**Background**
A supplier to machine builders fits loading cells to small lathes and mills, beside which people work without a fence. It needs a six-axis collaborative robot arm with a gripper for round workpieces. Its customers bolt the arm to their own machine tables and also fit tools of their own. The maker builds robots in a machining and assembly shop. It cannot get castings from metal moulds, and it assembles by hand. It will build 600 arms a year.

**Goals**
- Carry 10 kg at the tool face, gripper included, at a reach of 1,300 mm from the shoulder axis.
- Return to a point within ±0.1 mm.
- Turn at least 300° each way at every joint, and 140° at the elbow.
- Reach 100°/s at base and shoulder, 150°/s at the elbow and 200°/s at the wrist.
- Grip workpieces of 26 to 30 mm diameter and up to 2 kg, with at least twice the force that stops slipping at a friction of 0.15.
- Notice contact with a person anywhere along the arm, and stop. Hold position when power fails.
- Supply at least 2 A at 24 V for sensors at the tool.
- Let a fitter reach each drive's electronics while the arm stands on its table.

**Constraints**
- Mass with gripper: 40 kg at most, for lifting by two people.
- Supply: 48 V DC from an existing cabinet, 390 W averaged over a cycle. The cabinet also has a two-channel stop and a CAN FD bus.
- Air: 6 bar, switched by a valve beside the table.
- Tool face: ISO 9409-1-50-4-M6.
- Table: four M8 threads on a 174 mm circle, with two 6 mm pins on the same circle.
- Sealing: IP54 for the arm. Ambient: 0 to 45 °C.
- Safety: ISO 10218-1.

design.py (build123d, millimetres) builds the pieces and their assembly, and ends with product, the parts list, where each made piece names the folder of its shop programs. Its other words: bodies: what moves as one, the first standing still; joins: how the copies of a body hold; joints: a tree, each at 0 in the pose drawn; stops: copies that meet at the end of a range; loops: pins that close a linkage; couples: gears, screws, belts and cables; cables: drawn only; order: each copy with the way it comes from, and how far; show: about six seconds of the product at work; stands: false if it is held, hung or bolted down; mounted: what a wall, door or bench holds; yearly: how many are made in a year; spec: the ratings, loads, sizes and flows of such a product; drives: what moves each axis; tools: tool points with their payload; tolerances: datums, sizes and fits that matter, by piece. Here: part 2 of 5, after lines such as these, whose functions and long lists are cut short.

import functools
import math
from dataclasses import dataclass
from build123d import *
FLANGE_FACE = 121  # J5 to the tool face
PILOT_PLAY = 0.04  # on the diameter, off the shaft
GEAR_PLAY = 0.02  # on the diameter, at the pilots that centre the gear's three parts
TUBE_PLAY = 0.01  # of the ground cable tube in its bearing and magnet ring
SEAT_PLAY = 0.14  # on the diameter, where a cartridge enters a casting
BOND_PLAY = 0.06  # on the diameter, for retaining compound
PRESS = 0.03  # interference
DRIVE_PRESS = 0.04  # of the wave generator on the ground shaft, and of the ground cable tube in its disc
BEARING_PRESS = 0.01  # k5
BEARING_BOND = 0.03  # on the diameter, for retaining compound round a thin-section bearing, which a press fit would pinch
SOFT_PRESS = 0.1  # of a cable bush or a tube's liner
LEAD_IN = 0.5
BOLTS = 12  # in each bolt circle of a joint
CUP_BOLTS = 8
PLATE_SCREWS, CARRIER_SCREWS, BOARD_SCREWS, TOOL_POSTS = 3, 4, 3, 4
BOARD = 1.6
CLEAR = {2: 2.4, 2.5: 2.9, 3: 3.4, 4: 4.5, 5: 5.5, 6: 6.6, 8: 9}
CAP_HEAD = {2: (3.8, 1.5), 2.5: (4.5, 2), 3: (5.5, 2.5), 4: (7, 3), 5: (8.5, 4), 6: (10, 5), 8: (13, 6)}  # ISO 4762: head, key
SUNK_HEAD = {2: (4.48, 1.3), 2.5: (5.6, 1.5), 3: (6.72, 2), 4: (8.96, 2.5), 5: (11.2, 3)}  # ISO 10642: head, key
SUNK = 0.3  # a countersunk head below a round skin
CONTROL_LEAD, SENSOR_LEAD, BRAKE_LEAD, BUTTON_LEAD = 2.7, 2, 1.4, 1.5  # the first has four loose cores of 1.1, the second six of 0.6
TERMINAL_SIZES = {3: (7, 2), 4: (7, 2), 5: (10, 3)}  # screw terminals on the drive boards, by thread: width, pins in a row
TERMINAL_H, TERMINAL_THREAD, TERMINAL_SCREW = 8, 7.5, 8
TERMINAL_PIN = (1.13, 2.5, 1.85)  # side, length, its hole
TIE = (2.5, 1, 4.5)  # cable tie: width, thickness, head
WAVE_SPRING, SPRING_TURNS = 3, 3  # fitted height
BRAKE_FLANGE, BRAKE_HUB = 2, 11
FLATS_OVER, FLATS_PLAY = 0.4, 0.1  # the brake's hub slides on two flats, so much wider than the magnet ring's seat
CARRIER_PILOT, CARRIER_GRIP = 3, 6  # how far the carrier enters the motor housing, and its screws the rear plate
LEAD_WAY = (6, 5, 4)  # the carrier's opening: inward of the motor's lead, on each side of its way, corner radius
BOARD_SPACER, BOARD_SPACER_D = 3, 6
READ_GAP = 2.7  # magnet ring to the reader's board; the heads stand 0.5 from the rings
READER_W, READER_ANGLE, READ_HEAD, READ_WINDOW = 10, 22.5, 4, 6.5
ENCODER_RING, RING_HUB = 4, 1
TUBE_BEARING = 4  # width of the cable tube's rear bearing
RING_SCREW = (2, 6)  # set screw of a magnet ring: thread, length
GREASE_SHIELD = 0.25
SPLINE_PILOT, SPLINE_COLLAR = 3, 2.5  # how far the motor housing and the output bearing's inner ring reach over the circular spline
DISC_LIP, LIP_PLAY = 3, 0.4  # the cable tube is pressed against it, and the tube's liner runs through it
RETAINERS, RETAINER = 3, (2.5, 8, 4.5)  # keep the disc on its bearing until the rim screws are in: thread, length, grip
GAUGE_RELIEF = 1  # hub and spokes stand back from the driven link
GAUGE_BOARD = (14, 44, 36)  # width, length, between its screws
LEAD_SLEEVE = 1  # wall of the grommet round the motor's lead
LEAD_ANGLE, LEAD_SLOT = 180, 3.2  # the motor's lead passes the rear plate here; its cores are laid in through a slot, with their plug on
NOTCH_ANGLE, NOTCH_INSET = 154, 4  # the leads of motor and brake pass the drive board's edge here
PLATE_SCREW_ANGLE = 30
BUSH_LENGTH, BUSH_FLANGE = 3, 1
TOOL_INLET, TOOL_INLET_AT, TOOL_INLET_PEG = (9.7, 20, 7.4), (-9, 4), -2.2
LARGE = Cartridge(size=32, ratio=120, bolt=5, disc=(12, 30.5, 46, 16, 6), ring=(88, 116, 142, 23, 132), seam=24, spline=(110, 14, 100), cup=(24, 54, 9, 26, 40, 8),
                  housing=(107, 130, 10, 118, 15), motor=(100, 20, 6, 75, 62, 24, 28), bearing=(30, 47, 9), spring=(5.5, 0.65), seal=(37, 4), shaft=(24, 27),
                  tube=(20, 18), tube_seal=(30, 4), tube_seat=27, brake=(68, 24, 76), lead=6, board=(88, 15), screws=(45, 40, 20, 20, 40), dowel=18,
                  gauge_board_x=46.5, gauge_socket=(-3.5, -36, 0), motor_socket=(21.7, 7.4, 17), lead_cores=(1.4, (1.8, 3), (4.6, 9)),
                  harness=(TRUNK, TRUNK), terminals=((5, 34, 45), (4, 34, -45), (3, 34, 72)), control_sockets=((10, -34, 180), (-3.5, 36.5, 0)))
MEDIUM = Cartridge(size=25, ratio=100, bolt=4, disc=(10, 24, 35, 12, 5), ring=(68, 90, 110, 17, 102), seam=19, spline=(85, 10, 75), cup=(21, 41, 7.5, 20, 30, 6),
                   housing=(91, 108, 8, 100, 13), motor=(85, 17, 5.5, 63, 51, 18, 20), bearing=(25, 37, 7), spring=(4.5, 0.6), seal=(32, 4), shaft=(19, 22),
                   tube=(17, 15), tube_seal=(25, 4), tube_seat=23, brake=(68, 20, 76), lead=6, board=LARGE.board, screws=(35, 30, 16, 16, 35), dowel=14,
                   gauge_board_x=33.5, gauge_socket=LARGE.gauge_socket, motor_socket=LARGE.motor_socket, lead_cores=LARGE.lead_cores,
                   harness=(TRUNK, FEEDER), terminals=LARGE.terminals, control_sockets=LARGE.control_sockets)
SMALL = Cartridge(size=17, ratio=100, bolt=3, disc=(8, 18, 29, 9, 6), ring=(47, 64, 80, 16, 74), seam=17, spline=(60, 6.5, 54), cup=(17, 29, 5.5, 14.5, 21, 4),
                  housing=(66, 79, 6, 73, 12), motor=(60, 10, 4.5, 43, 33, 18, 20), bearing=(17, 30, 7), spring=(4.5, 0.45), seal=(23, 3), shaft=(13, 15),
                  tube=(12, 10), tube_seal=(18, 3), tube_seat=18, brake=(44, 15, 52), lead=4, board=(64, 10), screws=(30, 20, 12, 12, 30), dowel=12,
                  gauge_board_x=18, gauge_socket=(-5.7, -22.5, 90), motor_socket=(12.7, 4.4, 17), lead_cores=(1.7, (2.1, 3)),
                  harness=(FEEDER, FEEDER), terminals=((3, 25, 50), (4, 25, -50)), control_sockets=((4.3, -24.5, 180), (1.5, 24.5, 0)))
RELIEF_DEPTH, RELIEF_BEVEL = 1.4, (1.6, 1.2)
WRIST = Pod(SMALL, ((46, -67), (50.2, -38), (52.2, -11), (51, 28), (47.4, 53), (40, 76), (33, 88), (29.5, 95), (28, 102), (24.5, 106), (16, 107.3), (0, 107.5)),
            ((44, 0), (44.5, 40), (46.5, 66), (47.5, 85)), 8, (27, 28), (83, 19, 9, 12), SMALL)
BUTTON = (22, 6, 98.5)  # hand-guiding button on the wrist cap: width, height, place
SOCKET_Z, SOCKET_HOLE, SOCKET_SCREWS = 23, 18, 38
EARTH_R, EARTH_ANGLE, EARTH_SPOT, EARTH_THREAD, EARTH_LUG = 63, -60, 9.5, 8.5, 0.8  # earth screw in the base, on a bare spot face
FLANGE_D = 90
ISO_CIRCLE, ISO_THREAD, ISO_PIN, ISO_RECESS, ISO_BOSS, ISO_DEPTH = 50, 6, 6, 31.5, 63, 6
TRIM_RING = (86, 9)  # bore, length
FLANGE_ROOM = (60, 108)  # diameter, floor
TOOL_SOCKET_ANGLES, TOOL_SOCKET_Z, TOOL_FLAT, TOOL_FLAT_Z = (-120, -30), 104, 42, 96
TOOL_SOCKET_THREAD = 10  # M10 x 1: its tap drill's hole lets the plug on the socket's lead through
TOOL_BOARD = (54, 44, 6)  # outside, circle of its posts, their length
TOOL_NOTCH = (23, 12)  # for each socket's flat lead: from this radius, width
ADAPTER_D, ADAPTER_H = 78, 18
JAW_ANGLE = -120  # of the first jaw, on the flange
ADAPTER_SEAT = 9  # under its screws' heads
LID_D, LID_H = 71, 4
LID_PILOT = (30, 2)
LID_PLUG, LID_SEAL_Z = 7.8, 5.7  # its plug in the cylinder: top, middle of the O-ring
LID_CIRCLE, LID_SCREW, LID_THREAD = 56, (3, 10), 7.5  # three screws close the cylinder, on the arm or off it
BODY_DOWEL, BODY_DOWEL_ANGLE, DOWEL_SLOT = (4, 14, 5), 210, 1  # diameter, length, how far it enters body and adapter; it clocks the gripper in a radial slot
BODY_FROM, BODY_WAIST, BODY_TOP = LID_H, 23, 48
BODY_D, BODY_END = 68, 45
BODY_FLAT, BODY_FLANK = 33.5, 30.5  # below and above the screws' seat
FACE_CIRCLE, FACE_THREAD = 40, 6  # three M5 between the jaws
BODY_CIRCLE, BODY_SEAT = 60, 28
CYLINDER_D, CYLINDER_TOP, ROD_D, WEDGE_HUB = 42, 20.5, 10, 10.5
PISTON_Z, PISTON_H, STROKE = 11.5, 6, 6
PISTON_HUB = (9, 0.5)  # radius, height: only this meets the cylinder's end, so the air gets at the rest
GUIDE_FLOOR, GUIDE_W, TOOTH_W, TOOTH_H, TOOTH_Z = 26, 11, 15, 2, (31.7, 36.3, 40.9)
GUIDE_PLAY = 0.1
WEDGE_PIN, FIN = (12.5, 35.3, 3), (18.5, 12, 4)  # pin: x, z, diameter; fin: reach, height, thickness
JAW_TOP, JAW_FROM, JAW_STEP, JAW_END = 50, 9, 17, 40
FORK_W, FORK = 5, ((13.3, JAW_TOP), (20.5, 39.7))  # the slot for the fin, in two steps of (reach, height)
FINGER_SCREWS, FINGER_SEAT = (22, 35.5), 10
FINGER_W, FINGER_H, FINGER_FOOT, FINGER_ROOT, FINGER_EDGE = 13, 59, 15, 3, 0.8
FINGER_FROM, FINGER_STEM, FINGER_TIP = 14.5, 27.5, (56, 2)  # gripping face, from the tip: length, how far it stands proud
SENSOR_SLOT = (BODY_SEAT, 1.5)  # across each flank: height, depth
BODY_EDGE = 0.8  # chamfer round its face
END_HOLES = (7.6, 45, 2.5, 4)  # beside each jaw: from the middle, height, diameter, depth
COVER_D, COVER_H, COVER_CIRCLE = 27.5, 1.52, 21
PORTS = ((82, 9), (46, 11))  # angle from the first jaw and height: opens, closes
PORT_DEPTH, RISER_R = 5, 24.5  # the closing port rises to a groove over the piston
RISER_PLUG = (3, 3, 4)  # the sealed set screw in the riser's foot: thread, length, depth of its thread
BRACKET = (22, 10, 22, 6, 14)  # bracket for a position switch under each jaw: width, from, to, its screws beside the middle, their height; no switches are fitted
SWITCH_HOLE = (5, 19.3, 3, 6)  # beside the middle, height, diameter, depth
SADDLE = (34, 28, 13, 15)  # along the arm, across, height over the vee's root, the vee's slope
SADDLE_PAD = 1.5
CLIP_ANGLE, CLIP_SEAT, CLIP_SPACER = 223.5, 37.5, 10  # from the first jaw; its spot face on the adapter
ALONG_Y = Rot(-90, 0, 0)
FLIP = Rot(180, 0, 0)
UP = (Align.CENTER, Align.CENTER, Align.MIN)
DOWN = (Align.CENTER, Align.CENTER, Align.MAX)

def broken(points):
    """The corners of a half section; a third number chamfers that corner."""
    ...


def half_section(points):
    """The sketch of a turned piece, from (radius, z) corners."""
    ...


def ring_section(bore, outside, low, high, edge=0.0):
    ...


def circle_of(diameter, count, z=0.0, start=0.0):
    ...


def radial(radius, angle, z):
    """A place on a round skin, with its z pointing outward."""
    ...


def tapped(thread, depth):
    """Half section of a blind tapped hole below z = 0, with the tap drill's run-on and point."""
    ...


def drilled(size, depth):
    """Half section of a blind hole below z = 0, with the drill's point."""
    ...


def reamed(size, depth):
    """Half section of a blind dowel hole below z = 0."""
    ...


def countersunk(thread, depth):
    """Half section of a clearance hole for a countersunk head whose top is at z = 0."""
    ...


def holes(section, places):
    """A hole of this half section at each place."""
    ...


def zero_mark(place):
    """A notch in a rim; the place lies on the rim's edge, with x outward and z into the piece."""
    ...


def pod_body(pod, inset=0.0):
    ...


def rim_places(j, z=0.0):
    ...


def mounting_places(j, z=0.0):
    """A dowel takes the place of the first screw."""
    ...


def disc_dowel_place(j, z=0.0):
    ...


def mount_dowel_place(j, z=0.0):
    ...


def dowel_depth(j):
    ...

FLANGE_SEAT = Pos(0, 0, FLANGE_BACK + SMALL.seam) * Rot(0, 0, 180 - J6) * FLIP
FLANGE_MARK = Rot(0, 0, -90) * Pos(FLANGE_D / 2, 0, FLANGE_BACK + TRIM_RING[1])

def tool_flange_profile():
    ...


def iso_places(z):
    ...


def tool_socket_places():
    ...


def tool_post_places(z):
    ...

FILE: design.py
def make_tool_flange():
    mark = zero_mark(FLANGE_MARK)
    with BuildPart() as part:
        revolve(half_section(tool_flange_profile()), Axis.Z)
        add(mark, mode=Mode.SUBTRACT)
        add(holes(reamed(SMALL.bolt, dowel_depth(SMALL)), [FLANGE_SEAT * disc_dowel_place(SMALL)]), mode=Mode.SUBTRACT)
        add(holes(tapped(SMALL.bolt, SMALL.thread), [FLANGE_SEAT * p for p in rim_places(SMALL)]), mode=Mode.SUBTRACT)
        add(holes(tapped(3, 7), tool_post_places(FLANGE_ROOM[1])), mode=Mode.SUBTRACT)
        add(holes(tapped(ISO_THREAD, 8.5), iso_places(FLANGE_FACE)), mode=Mode.SUBTRACT)
        add(holes(reamed(ISO_PIN, ISO_DEPTH + 1), [Pos(ISO_CIRCLE / 2, 0, FLANGE_FACE)]), mode=Mode.SUBTRACT)
        for angle in TOOL_SOCKET_ANGLES:
            with Locations(Rot(0, 0, angle) * Pos(TOOL_FLAT + 5, 0, TOOL_FLAT_Z)):
                Box(10, 50, 30, align=UP, mode=Mode.SUBTRACT)
        with Locations(tool_socket_places()):
            Cylinder(TOOL_SOCKET_THREAD / 2, 8, align=DOWN, mode=Mode.SUBTRACT)
        add(holes(drilled(TOOL_SOCKET_THREAD - 1, 13), tool_socket_places()), mode=Mode.SUBTRACT)
    return part.part


def trim_ring_profile():
    return [(TRIM_RING[0] / 2, 0, 0.3), (FLANGE_D / 2, 0, 0.3), (FLANGE_D / 2, TRIM_RING[1], 0.3), (TRIM_RING[0] / 2, TRIM_RING[1], LEAD_IN)]


def make_trim_ring():
    with BuildPart() as part:
        revolve(half_section(trim_ring_profile()), Axis.Z)
    return part.part


# ================================================================ cartridges: made pieces
def disc_step(j):
    """The diameter that centres the output bearing on the disc; it is turned in one chucking with the flexspline's pilot."""
    return j.ring[1] + 2


def torque_disc_profile(j):
    t, r, step, pilot = j.disc[0], j.ring[2] / 2, (disc_step(j) - GEAR_PLAY) / 2, (j.cup[3] - GEAR_PLAY) / 2
    face, bore, lip = j.opening + 0.5, j.tube[0] / 2, (j.tube[1] + LIP_PLAY) / 2
    return [(lip, GAUGE_RELIEF, 0.3), (face - 1, GAUGE_RELIEF), (face, 0), (r, 0, LEAD_IN), (r, j.rim, 0.3), (step, j.rim), (step, t, 0.3), (pilot, t), (pilot, t + 3, 0.3),
            (bore, t + 3, 0.3), (bore, GAUGE_RELIEF + DISC_LIP), (lip, GAUGE_RELIEF + DISC_LIP)]


@functools.cache
def disc_windows(j):
    """Eight windows between four slit spokes, which carry the gauges, and four plain beams."""
    _, hub, rim, spoke, beam = j.disc
    with BuildSketch() as windows:
        Circle(rim)
        Circle(hub, mode=Mode.SUBTRACT)
        for angle, width in ((0, spoke), (90, spoke), (45, beam), (135, beam)):
            Rectangle(3 * rim, width, rotation=angle, mode=Mode.SUBTRACT)
        fillet(windows.vertices(), 0.55 * j.bolt + 0.3)
        with PolarLocations((hub + rim) / 2, 4):
            SlotOverall(rim - hub - 2, 3.4)
    return windows.sketch


def gauge_board_places(j, z=0.0):
    """Its two screws; the board looks away from the disc."""
    return [Pos(j.gauge_board_x, side * GAUGE_BOARD[2] / 2, GAUGE_RELIEF - z) * FLIP for side in (-1, 1)]


def cup_places(j, z=0.0):
    return circle_of(j.cup[4], CUP_BOLTS, z)


def retainer_places(j, z=None):
    """Under their heads, unless a height is given."""
    return [p * FLIP for p in circle_of(j.ring[2] - 8, RETAINERS, j.rim + RETAINER[2] - RETAINER[1] if z is None else z)]


def torque_disc(j):
    windows = disc_windows(j)
    with BuildPart() as part:
        revolve(half_section(torque_disc_profile(j)), Axis.Z)
        extrude(windows, j.disc[0], mode=Mode.SUBTRACT)
        with Locations(rim_places(j)):
            Hole(CLEAR[j.bolt] / 2)
        with Locations(cup_places(j)):
            Hole(j.cup[5] / 2)
        with Locations(gauge_board_places(j)):
            Hole(1.5)
        with Locations(retainer_places(j)):
            Hole(CLEAR[RETAINER[0]] / 2)
            Cylinder(RETAINER[0], j.rim, align=UP, mode=Mode.SUBTRACT)
        with Locations(disc_dowel_place(j)):
            Hole((j.bolt - PRESS) / 2)
    return part.part


def grease_shield(j):
    """Self-adhesive film over the disc's windows: it keeps the gear's grease from the gauges."""
    with BuildPart() as part:
        revolve(ring_section(j.cup[1] + 0.4, 2 * j.disc[2] + 6, j.disc[0], j.disc[0] + GREASE_SHIELD), Axis.Z)
    return part.part


def cable_tube_profile(j):
    """Ground all along: a press fit in the disc, then one diameter for seal, rear bearing and magnet ring."""
    tight, r, bore, low, high = (j.tube[0] + DRIVE_PRESS) / 2, (j.tube[0] - TUBE_PLAY) / 2, j.tube[1] / 2, GAUGE_RELIEF + DISC_LIP, j.disc[0] + 4
    return [(bore, low, 0.2), (tight, low, LEAD_IN), (tight, high), (r, high), (r, j.tube_end, LEAD_IN), (bore, j.tube_end, 0.2)]


def cable_tube(j):
    with BuildPart() as part:
        revolve(half_section(cable_tube_profile(j)), Axis.Z)
    return part.part


def motor_housing_profile(j):
    r, flange, pilot = (j.housing[0] - SEAT_PLAY) / 2, j.housing[1] / 2, j.spline[0] / 2
    stator, lip, nose, end = (j.motor[0] + BOND_PLAY) / 2, j.bearing[0] / 2 + 1, j.front_z - SPLINE_PILOT, j.carrier_z + CARRIER_PILOT
    guide, bearing_z = j.seat_z + j.shelf + 1, j.wall_z - j.bearing[2]
    return [(lip, j.front_z), (pilot, j.front_z), (pilot, nose, LEAD_IN), (flange, nose, LEAD_IN), (flange, j.seat_z, LEAD_IN), (r, j.seat_z), (r, guide), (r - 0.2, guide + 1), (r - 0.2, end, LEAD_IN),
            (j.register / 2, end, LEAD_IN), (j.register / 2, j.plate_z), (stator, j.plate_z), (stator, j.stack_z), (stator - 1.3, j.stack_z), (stator - 1.3, j.wall_z),
            (j.bearing[1] / 2, j.wall_z, LEAD_IN), (j.bearing[1] / 2, bearing_z), (j.seal[0] / 2, bearing_z, 0.3), (j.seal[0] / 2, j.front_z + 1.5), (lip, j.front_z + 1.5)]


def scallop_width(j):
    """The rim screws and their driver pass the motor housing's flange through these."""
    return CAP_HEAD[j.bolt][0] + 1.5


def plate_screw_places(j):
    return [radial(j.housing[0] / 2 - 0.2 - SUNK, PLATE_SCREW_ANGLE + 360 * k / PLATE_SCREWS, j.plate_z + j.plate / 2) for k in range(PLATE_SCREWS)]


def spline_grip(j):
    """How far the spline's screws go into the motor housing."""
    return 1.5 * j.bolt + 0.5


def motor_housing(j):
    with BuildPart() as part:
        revolve(half_section(motor_housing_profile(j)), Axis.Z)
        with BuildSketch(Plane.XY.offset(j.seat_z)):
            with PolarLocations(j.ring[4] / 2 + 5, BOLTS, 180 / BOLTS):
                SlotCenterToCenter(10, scallop_width(j))
        extrude(amount=-j.housing[2] - SPLINE_PILOT, mode=Mode.SUBTRACT)
        with Locations(mounting_places(j, j.seat_z)):
            Cylinder(j.bolt / 2, j.housing[2] + SPLINE_PILOT, align=DOWN, mode=Mode.SUBTRACT)
        with Locations(mount_dowel_place(j)):
            Hole((j.bolt - PRESS) / 2)
        add(holes(tapped(j.bolt, spline_grip(j) + 1), [p * FLIP for p in circle_of(j.spline[2], BOLTS, j.front_z)]), mode=Mode.SUBTRACT)
        add(holes(countersunk(3, 4), plate_screw_places(j)), mode=Mode.SUBTRACT)
    return part.part


def motor_shaft_profile(j, stock=0.0):
    """Stock is left on all seats, for grinding after hardening."""
    bore, journal, tight, rotor = j.shaft[0] / 2, (j.bearing[0] + BEARING_PRESS) / 2 + stock, (j.cam_bore + DRIVE_PRESS) / 2 + stock, (j.motor[4] - BOND_PLAY) / 2 + stock
    hub, ring = (j.cam_bore - PILOT_PLAY) / 2 + stock, (j.shaft[1] - GEAR_PLAY) / 2 + stock
    low, high, rear, shoulder = j.stack_z - 2, j.stack_z + j.motor[1] + 2, j.plate_z + j.bearing[2] + 0.5, j.bearing[0] / 2 + 1.3
    return [(bore, j.spline_z), (tight, j.spline_z, LEAD_IN + stock), (tight, j.front_z), (journal, j.front_z), (journal, j.wall_z), (shoulder, j.wall_z), (shoulder, low - 2),
            (rotor + 1.5, low - 2), (rotor + 1.5, low), (rotor, low), (rotor, high, LEAD_IN + stock), (shoulder, high), (shoulder, j.plate_z), (journal, j.plate_z), (journal, rear),
            (hub, rear + 1), (hub, j.shaft_end - ENCODER_RING), (ring, j.shaft_end - ENCODER_RING), (ring, j.shaft_end, 0.3 + stock), (bore, j.shaft_end)]


def shaft_flats(j):
    """The two flats that drive the brake's hub: their distance from the axis, and where they begin."""
    return (j.shaft[1] + FLATS_OVER - FLATS_PLAY) / 2, j.brake_z + j.brake[1] - BRAKE_HUB - 1


def motor_shaft(j):
    flat, start = shaft_flats(j)
    with BuildPart() as part:
        revolve(half_section(motor_shaft_profile(j)), Axis.Z)
        with Locations(circle_of(2 * flat, 2, start, 90)):
            Box(5, j.cam_bore, j.shaft_end - start, align=(Align.MIN, Align.CENTER, Align.MIN), mode=Mode.SUBTRACT)
    return part.part


def rear_plate_profile(j):
    r, seat, floor = (j.register - PILOT_PLAY) / 2, j.bearing[1] / 2, j.plate_z + j.bearing[2] + WAVE_SPRING
    return [(seat, j.plate_z, LEAD_IN), (r, j.plate_z, 0.25), (r, j.brake_z, 0.3), (j.bearing[0] / 2 + 1, j.brake_z), (j.bearing[0] / 2 + 1, floor), (seat, floor)]


def carrier_screw_places(j, z=None):
    """Under their heads, unless a height is given. They clamp carrier and brake on the rear plate."""
    return circle_of(j.brake[2], CARRIER_SCREWS, j.brake_z - CARRIER_GRIP + j.screws[4] if z is None else z, 45)


def board_screw_places(j, z=0.0):
    return circle_of(j.brake[2], BOARD_SCREWS, z)


def lead_radius(j):
    """The motor's leads rise here, between brake and housing."""
    return j.brake[0] / 2 + 3.5


def lead_place(j):
    return Rot(0, 0, LEAD_ANGLE) * Pos(lead_radius(j), 0, j.brake_z)


def lead_hole(j):
    return j.lead + 2 * LEAD_SLEEVE


def notch_place(j, z=0.0):
    return Rot(0, 0, NOTCH_ANGLE) * Pos(j.board[0] / 2 - NOTCH_INSET, 0, z)


def rear_plate(j):
    with BuildPart() as part:
        revolve(half_section(rear_plate_profile(j)), Axis.Z)
        with Locations(carrier_screw_places(j, j.brake_z)):
            Hole(1.5)
        with Locations(lead_place(j)):
            Hole(lead_hole(j) / 2)
            Box(j.register / 2, LEAD_SLOT, j.plate, align=(Align.MIN, Align.CENTER, Align.MAX), mode=Mode.SUBTRACT)
        add(holes(tapped(3, 9), plate_screw_places(j)), mode=Mode.SUBTRACT)
    return part.part


def encoder_diameter(j):
    return j.tube_seat + 16


def carrier_profile(j):
    """A cup over the brake, centred in the motor housing. It holds the cable tube's rear bearing, the read heads and the drive board, and leads the board's heat away."""
    foot, room, recess, seat = (j.register - PILOT_PLAY) / 2, j.brake[0] / 2 + 0.5, encoder_diameter(j) / 2 + 0.75, (j.tube_seat + BEARING_BOND) / 2
    r, under, over = min(foot, j.board[0] / 2), j.shaft_end + 1, j.tube_bearing_z + TUBE_BEARING
    ledge = [(foot, j.carrier_z + CARRIER_PILOT + 1, 0.3), (r, j.carrier_z + CARRIER_PILOT + 1)] if r < foot else []
    return [(room, j.carrier_z, LEAD_IN), (foot, j.carrier_z, LEAD_IN), *ledge, (r, j.tube_end, 0.3), (recess, j.tube_end, 0.3), (recess, over), (seat, over, 0.3),
            (seat, j.tube_bearing_z), (seat - 1, j.tube_bearing_z), (seat - 1, under), (room, under)]


def reader_places(j, z=0.0):
    """Along the reader's slot: its heads, the middle of the slot's round end, the header to the drive board, its screw."""
    heads = encoder_diameter(j) / 2 - 2.5
    return [Rot(0, 0, READER_ANGLE) * Pos(r, 0, z) for r in (heads, heads + 1.5, j.brake[2] / 2 - 5.5, j.brake[2] / 2)]


def lead_way(j):
    """The carrier's opening for the leads of motor and brake: x of its inner wall, and y of its sides."""
    return LEAD_WAY[0] - lead_radius(j), -LEAD_WAY[1], round(notch_place(j).position.Y + LEAD_WAY[1])


def carrier(j):
    heads, end, _, screw_hole = reader_places(j, j.reader_z)
    x, low, high = lead_way(j)
    with BuildPart() as part:
        revolve(half_section(carrier_profile(j)), Axis.Z)
        with BuildSketch():
            with Locations((x, low)):
                RectangleRounded(j.register, high - low, LEAD_WAY[2], align=(Align.MAX, Align.MIN))
        extrude(amount=j.tube_end, mode=Mode.SUBTRACT)
        with BuildSketch(Plane(end * Pos(j.register / 2, 0))):
            SlotCenterToCenter(j.register, READER_W)
        extrude(amount=j.tube_end - j.reader_z, mode=Mode.SUBTRACT)
        with Locations(heads):
            Hole(READ_WINDOW / 2)
        with Locations(carrier_screw_places(j)):
            Hole(CLEAR[3] / 2)
            Cylinder(3, 10, align=UP, mode=Mode.SUBTRACT)
        add(holes(tapped(3, 6.5), [screw_hole, *board_screw_places(j, j.tube_end)]), mode=Mode.SUBTRACT)
    return part.part


def make_torque_disc_32():
    return torque_disc(LARGE)


def make_torque_disc_25():
    return torque_disc(MEDIUM)


def make_torque_disc_17():
    return torque_disc(SMALL)


def make_grease_shield_32():
    return grease_shield(LARGE)


def make_grease_shield_25():
    return grease_shield(MEDIUM)


def make_grease_shield_17():
    return grease_shield(SMALL)


def make_cable_tube_32():
    return cable_tube(LARGE)


def make_cable_tube_25():
    return cable_tube(MEDIUM)


def make_cable_tube_17():
    return cable_tube(SMALL)


def make_motor_housing_32():
    return motor_housing(LARGE)


def make_motor_housing_25():
    return motor_housing(MEDIUM)


def make_motor_housing_17():
    return motor_housing(SMALL)


def make_motor_shaft_32():
    return motor_shaft(LARGE)


def make_motor_shaft_25():
    return motor_shaft(MEDIUM)


def make_motor_shaft_17():
    return motor_shaft(SMALL)


def make_rear_plate_32():
    return rear_plate(LARGE)


def make_rear_plate_25():
    return rear_plate(MEDIUM)


def make_rear_plate_17():
    return rear_plate(SMALL)


def make_carrier_32():
    return carrier(LARGE)


def make_carrier_25():
    return carrier(MEDIUM)


def make_carrier_17():
    return carrier(SMALL)


def terminal_pin_places(thread):
    width, count = TERMINAL_SIZES[thread]
    row = [(width - TERMINAL_PIN[0]) * (k / (count - 1) - 0.5) for k in range(count)]
    return [Pos(x, y) for x in row for y in row]


def drive_board(j):
    with BuildPart() as part:
        with BuildSketch():
            Circle(j.board[0] / 2)
            Circle(j.board[1] / 2, mode=Mode.SUBTRACT)
            with Locations(board_screw_places(j)):
                Circle(1.6, mode=Mode.SUBTRACT)
            with Locations(notch_place(j) * Pos(NOTCH_INSET, 0)):
                SlotCenterToCenter(2 * NOTCH_INSET, lead_hole(j), mode=Mode.SUBTRACT)
        extrude(amount=BOARD)
        with Locations([terminal * pin for (thread, _, _), terminal in zip(j.terminals, terminal_places(j)) for pin in terminal_pin_places(thread)]):
            Hole(TERMINAL_PIN[2] / 2, j.board_z + BOARD)
    return part.part


def make_large_drive_board():
    return drive_board(LARGE)


def make_small_drive_board():
    return drive_board(SMALL)


def make_gauge_board():
    with BuildPart() as part:
        with BuildSketch():
            RectangleRounded(*GAUGE_BOARD[:2], 4)
            with GridLocations(0, GAUGE_BOARD[2], 1, 2):
                Circle(1.6, mode=Mode.SUBTRACT)
        extrude(amount=BOARD)
    return part.part


def make_tool_board():
    with BuildPart() as part:
        Cylinder(TOOL_BOARD[0] / 2, BOARD, align=UP)
        with BuildSketch():
            with Locations([Rot(0, 0, angle) * Pos(TOOL_NOTCH[0], 0) for angle in TOOL_SOCKET_ANGLES]):
                RectangleRounded(10, TOOL_NOTCH[1], 1, align=(Align.MIN, Align.CENTER))
        extrude(amount=BOARD, mode=Mode.SUBTRACT)
        with Locations(tool_post_places(0)):
            Hole(1.6)
        with Locations(Pos(*TOOL_INLET_AT) * Pos(0, TOOL_INLET_PEG)):
            Hole(1.5)
    return part.part


# ================================================================ cartridges: bought parts
def make_ring(bore, outside, low, high, edge=0.0):
    """Seals, spacers and the rings of small bearings."""
    with BuildPart() as part:
        revolve(ring_section(bore, outside, low, high, edge), Axis.Z)
    return part.part


def race_section(seat, race, low, high, middle, groove):
    return half_section([(seat, low, 0.3), (race, low), (race, middle - groove), (race + groove, middle), (race, middle + groove), (race, high), (seat, high, 0.3)])


def make_output_bearing_outer(j):
    low, high, race = j.disc[0], j.disc[0] + j.ring[3], j.ring[1] / 2 + 0.03
    with BuildPart() as part:
        revolve(race_section(j.ring[2] / 2, race, low, high, low + j.cup[0] / 2, 0.6 * j.bolt), Axis.Z)
        revolve(half_section([(disc_step(j) / 2, j.rim, 0.3), (j.ring[2] / 2, j.rim, 0.3), (j.ring[2] / 2, low + 1), (disc_step(j) / 2, low + 1)]), Axis.Z)
        with Locations(rim_places(j, high)):
            Hole(CLEAR[j.bolt] / 2)
        add(holes(tapped(RETAINER[0], RETAINER[2] + 1), retainer_places(j, j.rim)), mode=Mode.SUBTRACT)
    return part.part


def spline_screw_z(j):
    return j.front_z + spline_grip(j) - j.screws[1]


def make_output_bearing_inner(j):
    collar, race, top = j.spline[0] / 2, j.ring[1] / 2, j.spline_z + SPLINE_COLLAR
    with BuildPart() as part:
        revolve(race_section(j.ring[0] / 2, race, j.disc[0] + 0.5, j.spline_z, j.disc[0] + j.cup[0] / 2, 0.6 * j.bolt), Axis.Z)
        revolve(half_section([(collar, j.spline_z), (race, j.spline_z), (race, top, 0.3), (collar, top, 0.3)]), Axis.Z)
        with Locations(circle_of(j.spline[2], BOLTS, spline_screw_z(j))):
            Hole(CLEAR[j.bolt] / 2)
            Cylinder(CAP_HEAD[j.bolt][0] / 2 + 0.2, 20, align=DOWN, mode=Mode.SUBTRACT)
    return part.part


def pitch_radius(j):
    return j.size * 1.27


def make_circular_spline(j):
    with BuildPart() as part:
        revolve(ring_section(2.004 * pitch_radius(j), j.spline[0] - GEAR_PLAY, j.spline_z, j.front_z, LEAD_IN), Axis.Z)  # the fine teeth are drawn smooth and the cup round
        with Locations(circle_of(j.spline[2], BOLTS, j.front_z)):
            Hole(CLEAR[j.bolt] / 2)
    return part.part


def make_flexspline(j):
    r, wall, low, boss, bore = 0.993 * pitch_radius(j), 0.025 * pitch_radius(j), j.disc[0], j.cup[1] / 2, j.cup[3] / 2
    with BuildPart() as part:
        revolve(half_section([(bore, low, LEAD_IN), (boss, low), (boss, low + 1), (r, low + 1, 2), (r, j.front_z - 0.5), (r - wall, j.front_z - 0.5),
                              (r - wall, low + 1 + wall, 1.6), (boss, low + 1 + wall), (boss, low + j.cup[2]), (bore, low + j.cup[2])]), Axis.Z)
        with Locations(cup_places(j, low)):
            Hole(CLEAR[j.cup[5]] / 2)
    return part.part


def make_wave_generator(j):
    """Its nose holds the lip seal that keeps the gear's grease out of the hollow shaft."""
    r, top, bore, seal, tip = 0.96 * pitch_radius(j), j.front_z - 1, j.cam_bore / 2, j.tube_seal[0] / 2, j.spline_z - j.tube_seal[1] - LEAD_IN
    nose = [(seal, j.spline_z), (seal, tip, LEAD_IN), (seal + 2, tip), (seal + 2, j.spline_z)]
    race = [(0.9 * r, top), (0.9 * r, top - 2), (0.78 * r, top - 2), (0.78 * r, top)]  # between the rings of its thin bearing
    with BuildPart() as part:
        revolve(half_section([(bore, j.spline_z), *nose, (r, j.spline_z, LEAD_IN), (r, top), *race, (bore + 1, top), (bore + 1, j.front_z), (bore, j.front_z, 0.25)]), Axis.Z)
    return part.part


def make_stator_stack(j):
    outside, stack, _, bore, _, slots, _ = j.motor
    with BuildPart() as part:
        revolve(ring_section(bore, outside, j.stack_z, j.stack_z + stack, 0.3), Axis.Z)
        with Locations(circle_of(bore, slots, j.stack_z)):
            Box(2.4, 1.2, stack, align=UP, mode=Mode.SUBTRACT)
    return part.part


def make_stator_winding(j):
    """The coils' ends on both faces of the stack."""
    outside, stack, tall, bore, _, slots, _ = j.motor
    with BuildPart() as part:
        for low, tips in ((j.stack_z - tall, j.stack_z - tall), (j.stack_z + stack, j.stack_z + stack + tall)):
            revolve(ring_section(bore + 2.6, outside - 4, low, low + tall), Axis.Z)
            with Locations(circle_of((outside + bore) / 2, slots, tips, 180 / slots)):
                Box((outside - bore) / 2, 1, 1.5 * tall, mode=Mode.SUBTRACT)
    return part.part


def make_rotor(j):
    _, stack, _, gap, bore, _, poles = j.motor
    with BuildPart() as part:
        revolve(ring_section(bore, gap - 1.2, j.stack_z - 2, j.stack_z + stack + 2, 0.4), Axis.Z)
        with Locations(circle_of(gap - 1.2, poles, j.stack_z - 2)):  # between the magnets
            Box(4, 0.5, stack + 4, align=UP, mode=Mode.SUBTRACT)
    return part.part


def make_ball_bearing_inner(bore, outside, width):
    with BuildPart() as part:
        revolve(race_section(bore / 2, bore / 2 + 0.16 * (outside - bore), 0, width, width / 2, 0.6), Axis.Z)
    return part.part


def make_ball_bearing_outer(bore, outside, width):
    with BuildPart() as part:
        revolve(race_section(outside / 2, bore / 2 + 0.16 * (outside - bore) + 0.03, 0, width, width / 2, 0.6), Axis.Z)
    return part.part


def make_wave_spring(j):
    """Flat wire, wound crest to crest. Drawn 0.2 into the rear bearing's outer ring, on which it presses."""
    (waves, thick), low, pitch = j.spring, j.plate_z + j.bearing[2] - 0.2, (WAVE_SPRING + 0.2) / SPRING_TURNS
    halves = round(2 * waves)
    peaks = [low + k // halves * pitch + k % 2 * (pitch - thick - 0.02) for k in range(halves * SPRING_TURNS)]
    heights = [a + (b - a) * math.sin(math.pi * k / 6) ** 2 for a, b in zip(peaks, peaks[1:]) for k in range(3)]
    edges = [Edge.make_spline([(Rot(0, 0, 120 * k / halves) * Pos(size / 2, 0, z)).position for k, z in enumerate(heights)], parameters=list(range(len(heights))))
             for size in (j.bearing[1] - 5, j.bearing[1] - 0.4)]
    with BuildPart() as part:
        add(Solid.extrude(Face.make_surface_from_curves(*edges), (0, 0, thick)))
    return part.part


def make_brake_body(j):
    """Coil, armature and counter plate round the friction disc, on a flange that is notched for the motor's lead."""
    r, low, top, bore = j.brake[0] / 2, j.brake_z, j.brake_z + j.brake[1], j.cam_bore / 2 + 3.5
    with BuildPart() as part:
        revolve(ring_section(2 * bore, j.brake[2] + 7, low, j.carrier_z), Axis.Z)
        with Locations(lead_place(j)):
            Box(12, lead_hole(j), BRAKE_FLANGE, align=UP, mode=Mode.SUBTRACT)
        revolve(half_section([(bore, low), (r, low), (r, top, LEAD_IN), (bore, top), (bore, top - 1.5), (r - 2, top - 1.5), (r - 2, top - 4), (bore, top - 4)]), Axis.Z)
        with Locations(carrier_screw_places(j, low)):
            Hole(CLEAR[3] / 2)
    return part.part


def make_brake_disc(j):
    """Its hub has two flats and slides on the shaft's, so the disc finds its own place between the plates."""
    r, top, hub = j.brake[0] / 2 - 3, j.brake_z + j.brake[1], j.cam_bore / 2 + 3
    with BuildPart() as part:
        revolve(half_section([(0, top - BRAKE_HUB), (hub, top - BRAKE_HUB), (hub, top - 3.9), (r, top - 3.9), (r, top - 1.6), (hub, top - 1.6), (hub, top), (0, top)]), Axis.Z)
        with BuildSketch(Plane.XY.offset(top)):
            Circle(j.cam_bore / 2)
            Rectangle(2 * j.cam_bore, j.shaft[1] + FLATS_OVER, mode=Mode.INTERSECT)
        extrude(amount=-BRAKE_HUB, mode=Mode.SUBTRACT)
        chamfer(part.faces().sort_by(Axis.Z)[0].inner_wires()[0].edges(), LEAD_IN)
    return part.part


def ring_screw_places(j):
    """Where the set screws' tips meet the motor shaft and the cable tube; the key reaches the second along the reader's slot."""
    return [radial(seat / 2, READER_ANGLE, top - ENCODER_RING / 2) for seat, top in ((j.shaft[1] - GEAR_PLAY, j.shaft_end), (j.tube[0] - TUBE_PLAY, j.tube_end))]


def encoder_ring(j, bore, top, screw_tip, hub=0.0):
    with BuildPart() as part:
        revolve(ring_section(bore + 1, encoder_diameter(j), top - ENCODER_RING, top, 0.3), Axis.Z)
        revolve(half_section([(bore / 2, top - ENCODER_RING - hub, 0.3), (bore / 2 + 0.9, top - ENCODER_RING - hub), (bore / 2 + 0.9, top), (bore / 2, top, 0.3)]), Axis.Z)
        with Locations(screw_tip * Pos(0, 0, -1)):
            Cylinder(RING_SCREW[0] / 2, 20, align=UP, mode=Mode.SUBTRACT)
    return part.part


def make_motor_encoder_ring(j):
    return encoder_ring(j, j.shaft[1], j.shaft_end, ring_screw_places(j)[0])


def make_output_encoder_ring(j):
    """Its hub stops on the inner ring of the tube's bearing, which sets the gap to the read head."""
    return encoder_ring(j, j.tube[0], j.tube_end, ring_screw_places(j)[1], RING_HUB)

def make_encoder_reader(j):
    """A strip of board with a read head on each side; the carrier's slot locates it."""
    heads, end, _, screw_hole = reader_places(j, j.reader_z)
    with BuildPart() as part:
        with BuildSketch(Plane(end)):
            Circle(READER_W / 2 - 0.1)
            Rectangle((screw_hole.position - end.position).length + 4, READER_W - 0.2, align=(Align.MIN, Align.CENTER))
        extrude(amount=BOARD)
        with Locations(screw_hole):
            Hole(1.6)
        with Locations(heads * Pos(0, 0, BOARD / 2)):
            Box(READ_HEAD, READ_HEAD, BOARD + 2 * READ_GAP - 1)
    return part.part


def make_cable_bush(j):
    """Rubber, slit from each hole to its edge; it grips each core in the drive board, so that no twist reaches lugs and plugs. The slits are drawn shut."""
    r, h = (j.board[1] + SOFT_PRESS) / 2, j.harness[1]
    with BuildPart() as part:
        revolve(half_section([(0, -BUSH_LENGTH), (r, -BUSH_LENGTH, 0.3), (r, 0), (r + 1, 0), (r + 1, BUSH_FLANGE), (0, BUSH_FLANGE)]), Axis.Z)
        for size, angle in (*zip(h.sizes, h.angles), (SENSOR_LEAD, -h.control)):
            with PolarLocations(h.ring[0], 1, angle):
                Hole(size / 2)
    return part.part


def make_terminal(thread):
    (width, _), (side, length, _) = TERMINAL_SIZES[thread], TERMINAL_PIN
    with BuildPart() as part:
        Box(width, width, TERMINAL_H, align=UP)
        with Locations(terminal_pin_places(thread)):
            Box(side, side, length, align=DOWN)
        with Locations((0, 0, TERMINAL_H)):
            Hole(thread / 2, TERMINAL_THREAD)
    return part.part


def make_lug(thread, lug):
    """A ring terminal; its cores leave along x."""
    _, width, thick, reach, barrel, length = lug
    with BuildPart() as part:
        with BuildSketch():
            Circle(width / 2)
            Polygon((0, -width / 2), (reach - length + 1, -barrel / 3), (reach - length + 1, barrel / 3), (0, width / 2), align=None)
            Circle(thread / 2 + 0.15, mode=Mode.SUBTRACT)
        extrude(amount=thick)
        with Locations(Pos(reach, 0, barrel / 2 + 0.1) * Rot(0, 90, 0)):
            Cylinder(barrel / 2, length, align=DOWN)
            Hole(0.35 * barrel, length - 1)
    return part.part


def tie_place(j):
    """The middle of the link's harness, where it is tied to a spacer of the drive board."""
    return Pos(j.board[0] / 2 + j.harness[0].radius + 0.2, 0, j.tube_end + BOARD_SPACER / 2)


def make_tie(j):
    width, thick, head = TIE
    r, spacer = j.harness[0].radius, j.brake[2] / 2 - tie_place(j).position.X
    lean = math.degrees(math.acos((r - BOARD_SPACER_D / 2) / spacer))
    with BuildPart() as part:
        with BuildSketch():
            for over, mode in ((thick, Mode.ADD), (0, Mode.SUBTRACT)):
                with BuildLine() as loop:
                    outer, inner = CenterArc((0, 0), r + over, -lean, 2 * lean), CenterArc((spacer, 0), BOARD_SPACER_D / 2 + over, lean, 360 - 2 * lean)
                    Line(outer @ 1, inner @ 0)
                    Line(inner @ 1, outer @ 0)
                make_face(loop.edges(), mode=mode)
        extrude(amount=width / 2, both=True)
        with Locations((0, r + thick / 2, 0)):
            Box(head, head, head, align=(Align.CENTER, Align.MIN, Align.CENTER))
    return part.part


def make_gap_pad(size):
    with BuildPart() as part:
        Box(*size, align=UP)
    return part.part


def make_socket(size):
    """A keyed header with its plug in it."""
    with BuildPart() as part:
        Box(*size, align=UP)
        with Locations((0, size[1] / 2, size[2] - 1)):  # latch
            Box(3, 1.6, size[2] / 2, align=DOWN)
    return part.part


# ================================================================ standard parts
def screw(profile, top, key):
    with BuildPart() as part:
        revolve(half_section(profile), Axis.Z)
        with BuildSketch(Plane.XY.offset(top)):
            RegularPolygon(key / 2, 6, major_radius=False)
        extrude(amount=-0.55 * key, mode=Mode.SUBTRACT)
    return part.part


@functools.cache
def make_cap_screw(d, length):
    head, key = CAP_HEAD[d]
    return screw([(0, -length), (d / 2, -length, 0.12 * d), (d / 2, 0), (head / 2, 0), (head / 2, d, 0.1 * d), (0, d)], d, key)


def make_low_head_screw(d, length, height):
    """DIN 7984."""
    head, key = CAP_HEAD[d]
    return screw([(0, -length), (d / 2, -length, 0.12 * d), (d / 2, 0), (head / 2, 0), (head / 2, height, 0.1 * d), (0, height)], height, key - 1)


@functools.cache
def make_sunk_screw(d, length):
    head, key = SUNK_HEAD[d]
    return screw([(0, -length), (d / 2, -length, 0.1 * d), (d / 2, (d - head) / 2), (head / 2, 0), (0, 0)], 0, key)


@functools.cache
def make_button_screw(length):
    """ISO 7380, M3."""
    return screw([(0, -length), (1.5, -length, 0.36), (1.5, 0), (2.85, 0), (2.85, 0.25), (2.6, 0.66), (1.3, 1.65), (0, 1.65)], 1.65, 2)


def make_terminal_screw(d):
    """A pan head over its captive spring washer, which is drawn flat."""
    washer, top = 0.2 * d, 0.8 * d
    return screw([(0, -TERMINAL_SCREW), (d / 2, -TERMINAL_SCREW, 0.12 * d), (d / 2, 0), (0.95 * d, 0), (0.95 * d, washer), (0.85 * d, washer), (0.85 * d, top, 0.15 * d), (0, top)], top, SUNK_HEAD[d][1])


def make_set_screw(d, length):
    return screw([(0, -length), (d / 2, -length, 0.12 * d), (d / 2, 0), (0, 0)], 0, 0.45 * d)


def make_dowel(d, length):
    return make_ring(0, d, 0, length, 0.1 * d)


def make_post(length, stud):
    """Hexagon standoff M3, male and female."""
    with BuildPart() as part:
        with BuildSketch():
            RegularPolygon(2.75, 6, major_radius=False, rotation=30)
        extrude(amount=length)
        Cylinder(1.5, stud, align=DOWN)
        with Locations((0, 0, length)):
            Cylinder(1.5, length - 1.5, align=DOWN, mode=Mode.SUBTRACT)
    return part.part


def make_o_ring(bore, cord):
    with BuildPart() as part:
        Torus((bore + cord) / 2, cord / 2)
    return part.part


def make_earth_lug():
    with BuildPart() as part:
        with BuildSketch():
            Circle(4)
            Rectangle(14, 4, align=(Align.MAX, Align.CENTER))
            Circle(2.15, mode=Mode.SUBTRACT)
        extrude(amount=EARTH_LUG)
        with Locations(Pos(-11, 0, 2.3) * Rot(0, 90, 0)):  # crimp barrel
            Cylinder(2.2, 6)
            Cylinder(1.3, 6, mode=Mode.SUBTRACT)
    return part.part


def make_base_socket():
    with BuildPart() as part:
        with BuildSketch() as flange:
            Polygon((25, 0), (14, 14), (-14, 14), (-25, 0), (-14, -14), (14, -14), align=None)
            fillet(flange.vertices(), 4.5)
            with Locations(circle_of(SOCKET_SCREWS, 2)):
                Circle(CLEAR[3] / 2, mode=Mode.SUBTRACT)
        extrude(amount=3)
        with BuildSketch():
            RectangleRounded(26, 22, 3)
        extrude(amount=8)
        Cylinder(SOCKET_HOLE / 2 - 0.5, 8, align=DOWN)
    return part.part


def make_base_plug():
    with BuildPart() as part:
        with BuildSketch(Plane.XY.offset(8)):
            RectangleRounded(27, 27, 4)
        extrude(amount=30)
        chamfer(part.faces().sort_by(Axis.Z)[-1].edges(), 2)
        with BuildSketch(Plane.XY.offset(10)):  # the locking lever: a stirrup over two pins, with its grip at the side
            with Locations((6.5, 0)):
                RectangleRounded(19, 30, 3)
        extrude(amount=6)
        with Locations((14.5, 0, 10)):
            Box(3, 16, 16, align=UP)
        with Locations(Pos(0, 0, 13) * ALONG_Y):
            Cylinder(1.8, 33)
        with BuildSketch(Plane.XY.offset(38)):  # gland
            RegularPolygon(12, 6, major_radius=False, rotation=30)
        extrude(amount=7)
        revolve(ring_section(0, 23, 45, 55), Axis.Z)
        fillet(part.edges().sort_by(Axis.Z)[-1], 4)
    return part.part


def make_ferrite():
    with BuildPart() as part:
        with BuildSketch():
            RectangleRounded(21, 21, 7)
            Circle(6, mode=Mode.SUBTRACT)
        extrude(amount=17, both=True)
        chamfer([e for f in part.faces().filter_by(Axis.Z) for e in f.outer_wire().edges()], 1.5)
        with Locations([(x, y, z) for x in (-3.5, 3.5) for y in (-10.5, 10.5) for z in (-12.5, 12.5)]):  # windows of its catches
            Box(2.5, 3, 3, mode=Mode.SUBTRACT)
        with Locations([Rot(0, 0, angle) * Pos(12, 0, 0) for angle in (-135, -45)]):  # the sprung panel that holds each half of the core
            Box(2, 0.8, 18, mode=Mode.SUBTRACT)
        with Locations(circle_of(21, 2)):  # the seam between its halves
            Box(1, 0.5, 34, mode=Mode.SUBTRACT)
        with Locations((0, -7.2, 17)):  # tab for a tie
            Box(5, 1.6, 4.5, align=UP)
    return part.part


def make_tool_socket():
    """M8 panel socket, screwed in from the front."""
    with BuildPart() as part:
        with BuildSketch():
            RegularPolygon(6, 6, major_radius=False, rotation=30)
        extrude(amount=3)
        revolve(half_section([(0, -6), (TOOL_SOCKET_THREAD / 2, -6), (TOOL_SOCKET_THREAD / 2, 0), (4, 0), (4, 10), (0, 10)]), Axis.Z)
    return part.part


def make_socket_cap():
    with BuildPart() as part:
        revolve(ring_section(0, 11.5, 5, 13, 1), Axis.Z)
        Cylinder(4, 20, mode=Mode.SUBTRACT)
        with Locations(circle_of(12, 10, 9, 18)):
            Cylinder(0.7, 10, mode=Mode.SUBTRACT)
    return part.part


def make_button():
    """A membrane key, stuck on the sunk crown of the wrist cap."""
    with BuildPart() as part:
        with BuildSketch(Plane.XZ):
            with Locations((0, BUTTON[2])):
                SlotOverall(*BUTTON[:2])
        extrude(amount=40)
        add(pod_body(WRIST), mode=Mode.INTERSECT)
        add(pod_body(WRIST, RELIEF_DEPTH), mode=Mode.SUBTRACT)
    return part.part


def make_air_fitting():
    with BuildPart() as part:
        with BuildSketch():
            RegularPolygon(4, 6, major_radius=False, rotation=30)
        extrude(amount=9)
        revolve(half_section([(0, -4), (2.5, -4), (2.5, 9), (3.4, 9), (3.4, 12), (4.5, 12), (4.5, 13.5), (0, 13.5)]), Axis.Z)
        with Locations((0, 0, 13.5)):
            CounterBoreHole(1, 2, 10)
    return part.part


# ================================================================ gripper
JAWS = [Rot(0, 0, 120 * k) for k in range(3)]


def body_screw_places(z):
    return circle_of(BODY_CIRCLE, 3, z, 60)


def lid_screw_places(z):
    return [p * FLIP for p in circle_of(LID_CIRCLE, 3, z)]


def body_dowel_place(z):
    return Rot(0, 0, BODY_DOWEL_ANGLE) * Pos(LID_CIRCLE / 2, 0, z)


def adapter_profile():
    r, pilot, seat = ADAPTER_D / 2, (ISO_RECESS - PILOT_PLAY) / 2, LID_PILOT[0] / 2
    return [(0, 1 - ISO_DEPTH), (pilot, 1 - ISO_DEPTH, LEAD_IN), (pilot, 0), (r, 0, LEAD_IN), (r, ADAPTER_H, LEAD_IN), (seat, ADAPTER_H, LEAD_IN),
            (seat, ADAPTER_H - LID_PILOT[1] - 1), (0, ADAPTER_H - LID_PILOT[1] - 1)]


CLIP_SEAT_AT = radial(CLIP_SEAT, JAW_ANGLE + CLIP_ANGLE, ADAPTER_H / 2) * Rot(0, 0, 90)


def make_gripper_adapter():
    with BuildPart() as part:
        revolve(half_section(adapter_profile()), Axis.Z)
        with Locations(iso_places(ADAPTER_H)):
            CounterBoreHole(CLEAR[ISO_THREAD] / 2, 5.25, ADAPTER_H - ADAPTER_SEAT)
        add(holes(reamed(ISO_PIN - PRESS, ISO_DEPTH), [Pos(ISO_CIRCLE / 2, 0, 0) * FLIP]), mode=Mode.SUBTRACT)
        add(holes(tapped(4, 8.5), [Rot(0, 0, JAW_ANGLE) * p for p in body_screw_places(ADAPTER_H)]), mode=Mode.SUBTRACT)
        with BuildSketch(Plane(Rot(0, 0, JAW_ANGLE) * body_dowel_place(ADAPTER_H))):
            SlotCenterToCenter(DOWEL_SLOT, BODY_DOWEL[0] + PILOT_PLAY)
        extrude(amount=-BODY_DOWEL[2] - 0.5, mode=Mode.SUBTRACT)
        with Locations(CLIP_SEAT_AT):
            Cylinder(5.5, 5, align=UP, mode=Mode.SUBTRACT)
        add(holes(tapped(5, 8), [CLIP_SEAT_AT]), mode=Mode.SUBTRACT)
    return part.part


ROD_SEAL_Z = (CYLINDER_TOP + GUIDE_FLOOR) / 2
SEAL_GROOVE = (1.22, 2)  # for a cord of 1.5: depth, width
RISER_AT = Rot(0, 0, PORTS[1][0]) * Pos(RISER_R, 0, BODY_FROM) * FLIP


def gripper_lid_profile():
    """As turned, before the groove for its O-ring."""
    pilot, plug, stop = (LID_PILOT[0] - PILOT_PLAY) / 2, (CYLINDER_D - PILOT_PLAY) / 2, PISTON_Z - STROKE / 2
    return [(0, -LID_PILOT[1]), (pilot, -LID_PILOT[1], LEAD_IN), (pilot, 0), (LID_D / 2, 0, 0.3), (LID_D / 2, LID_H, LEAD_IN), (plug, LID_H), (plug, LID_PLUG, LEAD_IN), (10, LID_PLUG), (10, stop), (0, stop)]


def make_gripper_lid():
    with BuildPart() as part:
        revolve(half_section(gripper_lid_profile()), Axis.Z)
        revolve(ring_section(CYLINDER_D - 2 * SEAL_GROOVE[0], CYLINDER_D, LID_SEAL_Z - SEAL_GROOVE[1] / 2, LID_SEAL_Z + SEAL_GROOVE[1] / 2), Axis.Z, mode=Mode.SUBTRACT)
        with Locations(*body_screw_places(0), body_dowel_place(0)):
            Hole(CLEAR[4] / 2)
        add(holes(countersunk(LID_SCREW[0], LID_H), lid_screw_places(SUNK)), mode=Mode.SUBTRACT)
    return part.part


def gripper_body_profile():
    """As turned, before its two inner grooves."""
    rod, blank = ROD_D / 2, BODY_END + 3
    return [(CYLINDER_D / 2, BODY_FROM, LEAD_IN), (BODY_D / 2, BODY_FROM, 0.3), (BODY_D / 2, BODY_WAIST), (blank, BODY_WAIST), (blank, BODY_TOP),
            (6.5, BODY_TOP), (6.5, GUIDE_FLOOR), (rod, GUIDE_FLOOR), (rod, CYLINDER_TOP), (CYLINDER_D / 2, CYLINDER_TOP)]


@functools.cache
def guide_outline():
    """A triangle with its corners cut off, one corner for each jaw."""
    with BuildSketch() as outline:
        RegularPolygon(BODY_FLAT, 3, major_radius=False)
        RegularPolygon(BODY_END, 3, major_radius=False, rotation=60, mode=Mode.INTERSECT)
        fillet(outline.vertices(), 3)
    return outline.sketch


def bracket_screw_places(x):
    return [jaw * Pos(x, side * BRACKET[3], BRACKET[4]) * Rot(0, 90, 0) for jaw in JAWS for side in (-1, 1)]


def end_hole_places():
    return [jaw * Pos(BODY_END, side * END_HOLES[0], END_HOLES[1]) * Rot(0, 90, 0) for jaw in JAWS for side in (-1, 1)]


def port_places():
    return [radial(BODY_D / 2 - 0.5, angle, z) for angle, z in PORTS]


def air_ways():
    """Holes of 2, each as its place and the depth of its point: from both ports, and the riser."""
    opens, closes = port_places()
    return [(opens, (BODY_D - CYLINDER_D) / 2 + 1), (closes, BODY_D / 2 - RISER_R + 1.5), (RISER_AT, CYLINDER_TOP - BODY_FROM - 0.2)]


def cover_screw_places(z):
    return circle_of(COVER_CIRCLE, 3, z, 60)


def make_gripper_cylinder_body():
    outline = guide_outline()
    with BuildPart() as part:
        revolve(half_section(gripper_body_profile()), Axis.Z)
        with BuildSketch(Plane.XY.offset(BODY_WAIST - 0.3)):
            Circle(BODY_D)
            add(outline, mode=Mode.SUBTRACT)
        extrude(amount=BODY_TOP, mode=Mode.SUBTRACT)
        revolve(ring_section(0, ROD_D + 2 * SEAL_GROOVE[0], ROD_SEAL_Z - SEAL_GROOVE[1] / 2, ROD_SEAL_Z + SEAL_GROOVE[1] / 2), Axis.Z, mode=Mode.SUBTRACT)
        revolve(ring_section(0, 2 * RISER_R, CYLINDER_TOP - 1.5, CYLINDER_TOP), Axis.Z, mode=Mode.SUBTRACT)
        for jaw in JAWS:
            with Locations(jaw * Pos(25, 0, GUIDE_FLOOR)):
                Box(50, GUIDE_W, BODY_TOP, align=UP, mode=Mode.SUBTRACT)
            with BuildSketch(*[Plane(jaw * Pos(30.5, 0, z)) for z in TOOTH_Z]):
                SlotCenterToCenter(50, TOOTH_W)
            extrude(amount=TOOTH_H, mode=Mode.SUBTRACT)
            with Locations(jaw * Pos(WEDGE_PIN[0], 0, WEDGE_PIN[1]) * ALONG_Y):  # the jaw's pin is driven in and out through here
                Cylinder(WEDGE_PIN[2] / 2 + 0.25, 70, mode=Mode.SUBTRACT)
            with Locations(jaw * Rot(0, 0, 60) * Pos(BODY_FLANK, 0, SENSOR_SLOT[0])):
                Box(10, 90, BODY_TOP, align=(Align.MIN, Align.CENTER, Align.MIN), mode=Mode.SUBTRACT)
                Box(2 * SENSOR_SLOT[1], 90, TOOTH_H, align=UP, mode=Mode.SUBTRACT)
            with Locations([jaw * Pos(x, 0, BODY_TOP) * Rot(0, 45, 0) for x in (BODY_END, -BODY_FLANK)]):
                Box(BODY_EDGE * math.sqrt(2), 90, BODY_EDGE * math.sqrt(2), mode=Mode.SUBTRACT)
        add(holes(drilled(*END_HOLES[2:]), end_hole_places()), mode=Mode.SUBTRACT)
        with Locations(body_screw_places(BODY_TOP)):
            CounterBoreHole(CLEAR[4] / 2, 4.25, BODY_TOP - BODY_SEAT)
        add(holes(tapped(5, FACE_THREAD), circle_of(FACE_CIRCLE, 3, BODY_TOP, 60)), mode=Mode.SUBTRACT)
        add(holes(tapped(2, 4.5), cover_screw_places(BODY_TOP)), mode=Mode.SUBTRACT)
        add(holes(tapped(3, 7), bracket_screw_places(BODY_D / 2)), mode=Mode.SUBTRACT)
        add(holes(tapped(LID_SCREW[0], LID_THREAD), lid_screw_places(BODY_FROM)), mode=Mode.SUBTRACT)
        add(holes(tapped(RISER_PLUG[0], RISER_PLUG[2]), [RISER_AT]), mode=Mode.SUBTRACT)
        add(holes(reamed(BODY_DOWEL[0] - PRESS, BODY_DOWEL[2]), [body_dowel_place(BODY_FROM) * FLIP]), mode=Mode.SUBTRACT)
        opens, closes = port_places()
        add(holes(tapped(5, PORT_DEPTH), [opens, closes]), mode=Mode.SUBTRACT)
        with Locations(opens, closes):
            Cylinder(4.75, 2, align=UP, mode=Mode.SUBTRACT)
        for place, depth in air_ways():
            add(holes(half_section([(0, 0), (1, 0), (1, 0.6 - depth), (0, -depth)]), [place]), mode=Mode.SUBTRACT)
    return part.part


def piston_profile():
    """As turned, before the groove for its O-ring."""
    r, top = (CYLINDER_D - GUIDE_PLAY) / 2, PISTON_Z + PISTON_H
    head, hole = SUNK_HEAD[4][0] / 2 + 0.2, CLEAR[4] / 2
    return [(hole, PISTON_Z + head - hole), (head, PISTON_Z), (r, PISTON_Z, 1.2), (r, top - PISTON_HUB[1], 0.3), (PISTON_HUB[0], top - PISTON_HUB[1]), (PISTON_HUB[0], top),
            (ROD_D / 2, top, 0.3), (ROD_D / 2, top - 2), (hole, top - 2)]


def make_piston():
    middle = PISTON_Z + PISTON_H / 2
    with BuildPart() as part:
        revolve(half_section(piston_profile()), Axis.Z)
        revolve(ring_section(CYLINDER_D - 2 * SEAL_GROOVE[0], CYLINDER_D, middle - SEAL_GROOVE[1] / 2, middle + SEAL_GROOVE[1] / 2), Axis.Z, mode=Mode.SUBTRACT)
    return part.part


ROD_END = PISTON_Z + PISTON_H - 2
FIN_FROM, FIN_TO = WEDGE_PIN[1] - FIN[1] / 2, WEDGE_PIN[1] + FIN[1] / 2


@functools.cache
def wedge_outline():
    with BuildSketch() as outline:
        Circle(WEDGE_HUB / 2)
        with PolarLocations(FIN[0] / 2, 3):
            Rectangle(FIN[0], FIN[2])
        fillet([v for v in outline.vertices() if abs(math.hypot(v.X, v.Y) - WEDGE_HUB / 2) < 0.01], 2.5)
    return outline.sketch


def wedge_profile(stock=0.0):
    """As turned; stock is left on the rod for grinding."""
    rod, rim = (ROD_D - PILOT_PLAY) / 2 + stock, FIN[0] + 0.5
    return [(0, ROD_END), (rod, ROD_END, LEAD_IN + min(stock, 0.1)), (rod, FIN_FROM), (rim, FIN_FROM), (rim, FIN_TO + WEDGE_PIN[0] - rim), (WEDGE_PIN[0], FIN_TO), (0, FIN_TO)]


WEDGE_SLOT = (STROKE * math.sqrt(2) + 0.4, WEDGE_PIN[2] + GUIDE_PLAY)


def make_wedge():
    """Piston rod with three fins."""
    outline = wedge_outline()
    with BuildPart() as part:
        revolve(half_section(wedge_profile()), Axis.Z)
        extrude(outline, BODY_TOP, mode=Mode.INTERSECT)
        with BuildSketch(*[Plane(jaw * Pos(WEDGE_PIN[0], 0, WEDGE_PIN[1]) * Rot(90, 0, 0)) for jaw in JAWS]):
            SlotCenterToCenter(*WEDGE_SLOT, rotation=-45)
        extrude(amount=FIN[2] / 2, both=True, mode=Mode.SUBTRACT)
        add(holes(tapped(4, 7.5), [Pos(0, 0, ROD_END) * FLIP]), mode=Mode.SUBTRACT)
    return part.part


def make_jaw():
    floor = GUIDE_FLOOR + GUIDE_PLAY / 2
    start = (Align.MIN, Align.CENTER, Align.MIN)
    with BuildPart() as part:
        with Locations((JAW_FROM, 0, floor)):
            Box(JAW_END - JAW_FROM, GUIDE_W - GUIDE_PLAY, JAW_TOP - floor, align=start)
        with Locations([(JAW_FROM, 0, z + GUIDE_PLAY / 2) for z in TOOTH_Z]):
            Box(JAW_END - JAW_FROM, TOOTH_W - 4 * GUIDE_PLAY, TOOTH_H - GUIDE_PLAY, align=start)
        with Locations((0, 0, BODY_TOP - 0.3)):  # runs under the cover
            Box(JAW_STEP, TOOTH_W, 5, align=start, mode=Mode.SUBTRACT)
        for reach, top in FORK:
            with BuildSketch():
                SlotCenterToCenter(2 * reach, FORK_W)
            extrude(amount=top, mode=Mode.SUBTRACT)
        with Locations(Pos(WEDGE_PIN[0], 0, WEDGE_PIN[1]) * ALONG_Y):
            Hole(WEDGE_PIN[2] / 2)
        add(holes(tapped(4, 7), [Pos(x, 0, JAW_TOP) for x in FINGER_SCREWS]), mode=Mode.SUBTRACT)
    return part.part


def finger_outline(reach):
    """Seen along the gripper's axis, from the gripping edge out to reach."""
    half = FINGER_W / 2
    return broken([(FINGER_FROM, -half, 4), (reach, -half, 2.5), (reach, half, 2.5), (FINGER_FROM, half, 4)])


def make_finger():
    with BuildPart() as part:
        Box(4 * JAW_END, 4 * FINGER_W, FINGER_FOOT, align=UP)
        with BuildSketch():
            Polygon(*finger_outline(FINGER_STEM), align=None)
        extrude(amount=FINGER_H)
        fillet(part.faces().filter_by(Axis.Z).sort_by(Axis.Z)[1].inner_wires()[0].edges(), FINGER_ROOT)
        with BuildSketch():
            Polygon(*finger_outline(JAW_END + 1), align=None)
        extrude(amount=FINGER_H, mode=Mode.INTERSECT)
        chamfer(part.faces().sort_by(Axis.Z)[-1].edges(), FINGER_EDGE)
        with Locations((FINGER_FROM, 0, 0)):  # room for the burr on a workpiece's end
            Box(2 * FINGER_TIP[1], FINGER_W, FINGER_H - FINGER_TIP[0], align=UP, mode=Mode.SUBTRACT)
        with Locations([(x, 0, FINGER_H) for x in FINGER_SCREWS]):
            CounterBoreHole(CLEAR[4] / 2, 3.75, FINGER_H - FINGER_SEAT)
    return part.part


def make_gripper_cover():
    with BuildPart() as part:
        Cylinder(COVER_D / 2, COVER_H, align=UP)
        add(holes(countersunk(2, COVER_H), cover_screw_places(COVER_H)), mode=Mode.SUBTRACT)
    return part.part


def make_switch_bracket():
    width, low, high = BRACKET[:3]
    with BuildPart() as part:
        with Locations((BODY_END - 8, 0, low)):
            Box(16, width, high - low, align=UP)
        chamfer(part.edges().filter_by(Axis.Z).group_by(Axis.X)[-1], 1.5)
        Cylinder(BODY_D / 2, 2 * BODY_TOP, mode=Mode.SUBTRACT)
        with Locations(bracket_screw_places(BODY_END)[:2]):
            CounterBoreHole(CLEAR[3] / 2, 3.1, 2)
        with Locations(Pos(BODY_END, *SWITCH_HOLE[:2]) * Rot(0, 90, 0)):
            Hole(SWITCH_HOLE[2] / 2, SWITCH_HOLE[3])
    return part.part


# ================================================================ dress pack
def vee(drop):
    """The saddle's vee across the arm, as (y, z), so far below its root."""
    edge = SADDLE[1] / 2 * math.tan(math.radians(SADDLE[3]))
    return [(-SADDLE[1] / 2, -edge - drop), (0, -drop), (SADDLE[1] / 2, -edge - drop)]


def saddle_root(radius):
    return radius / math.cos(math.radians(SADDLE[3])) + SADDLE_PAD
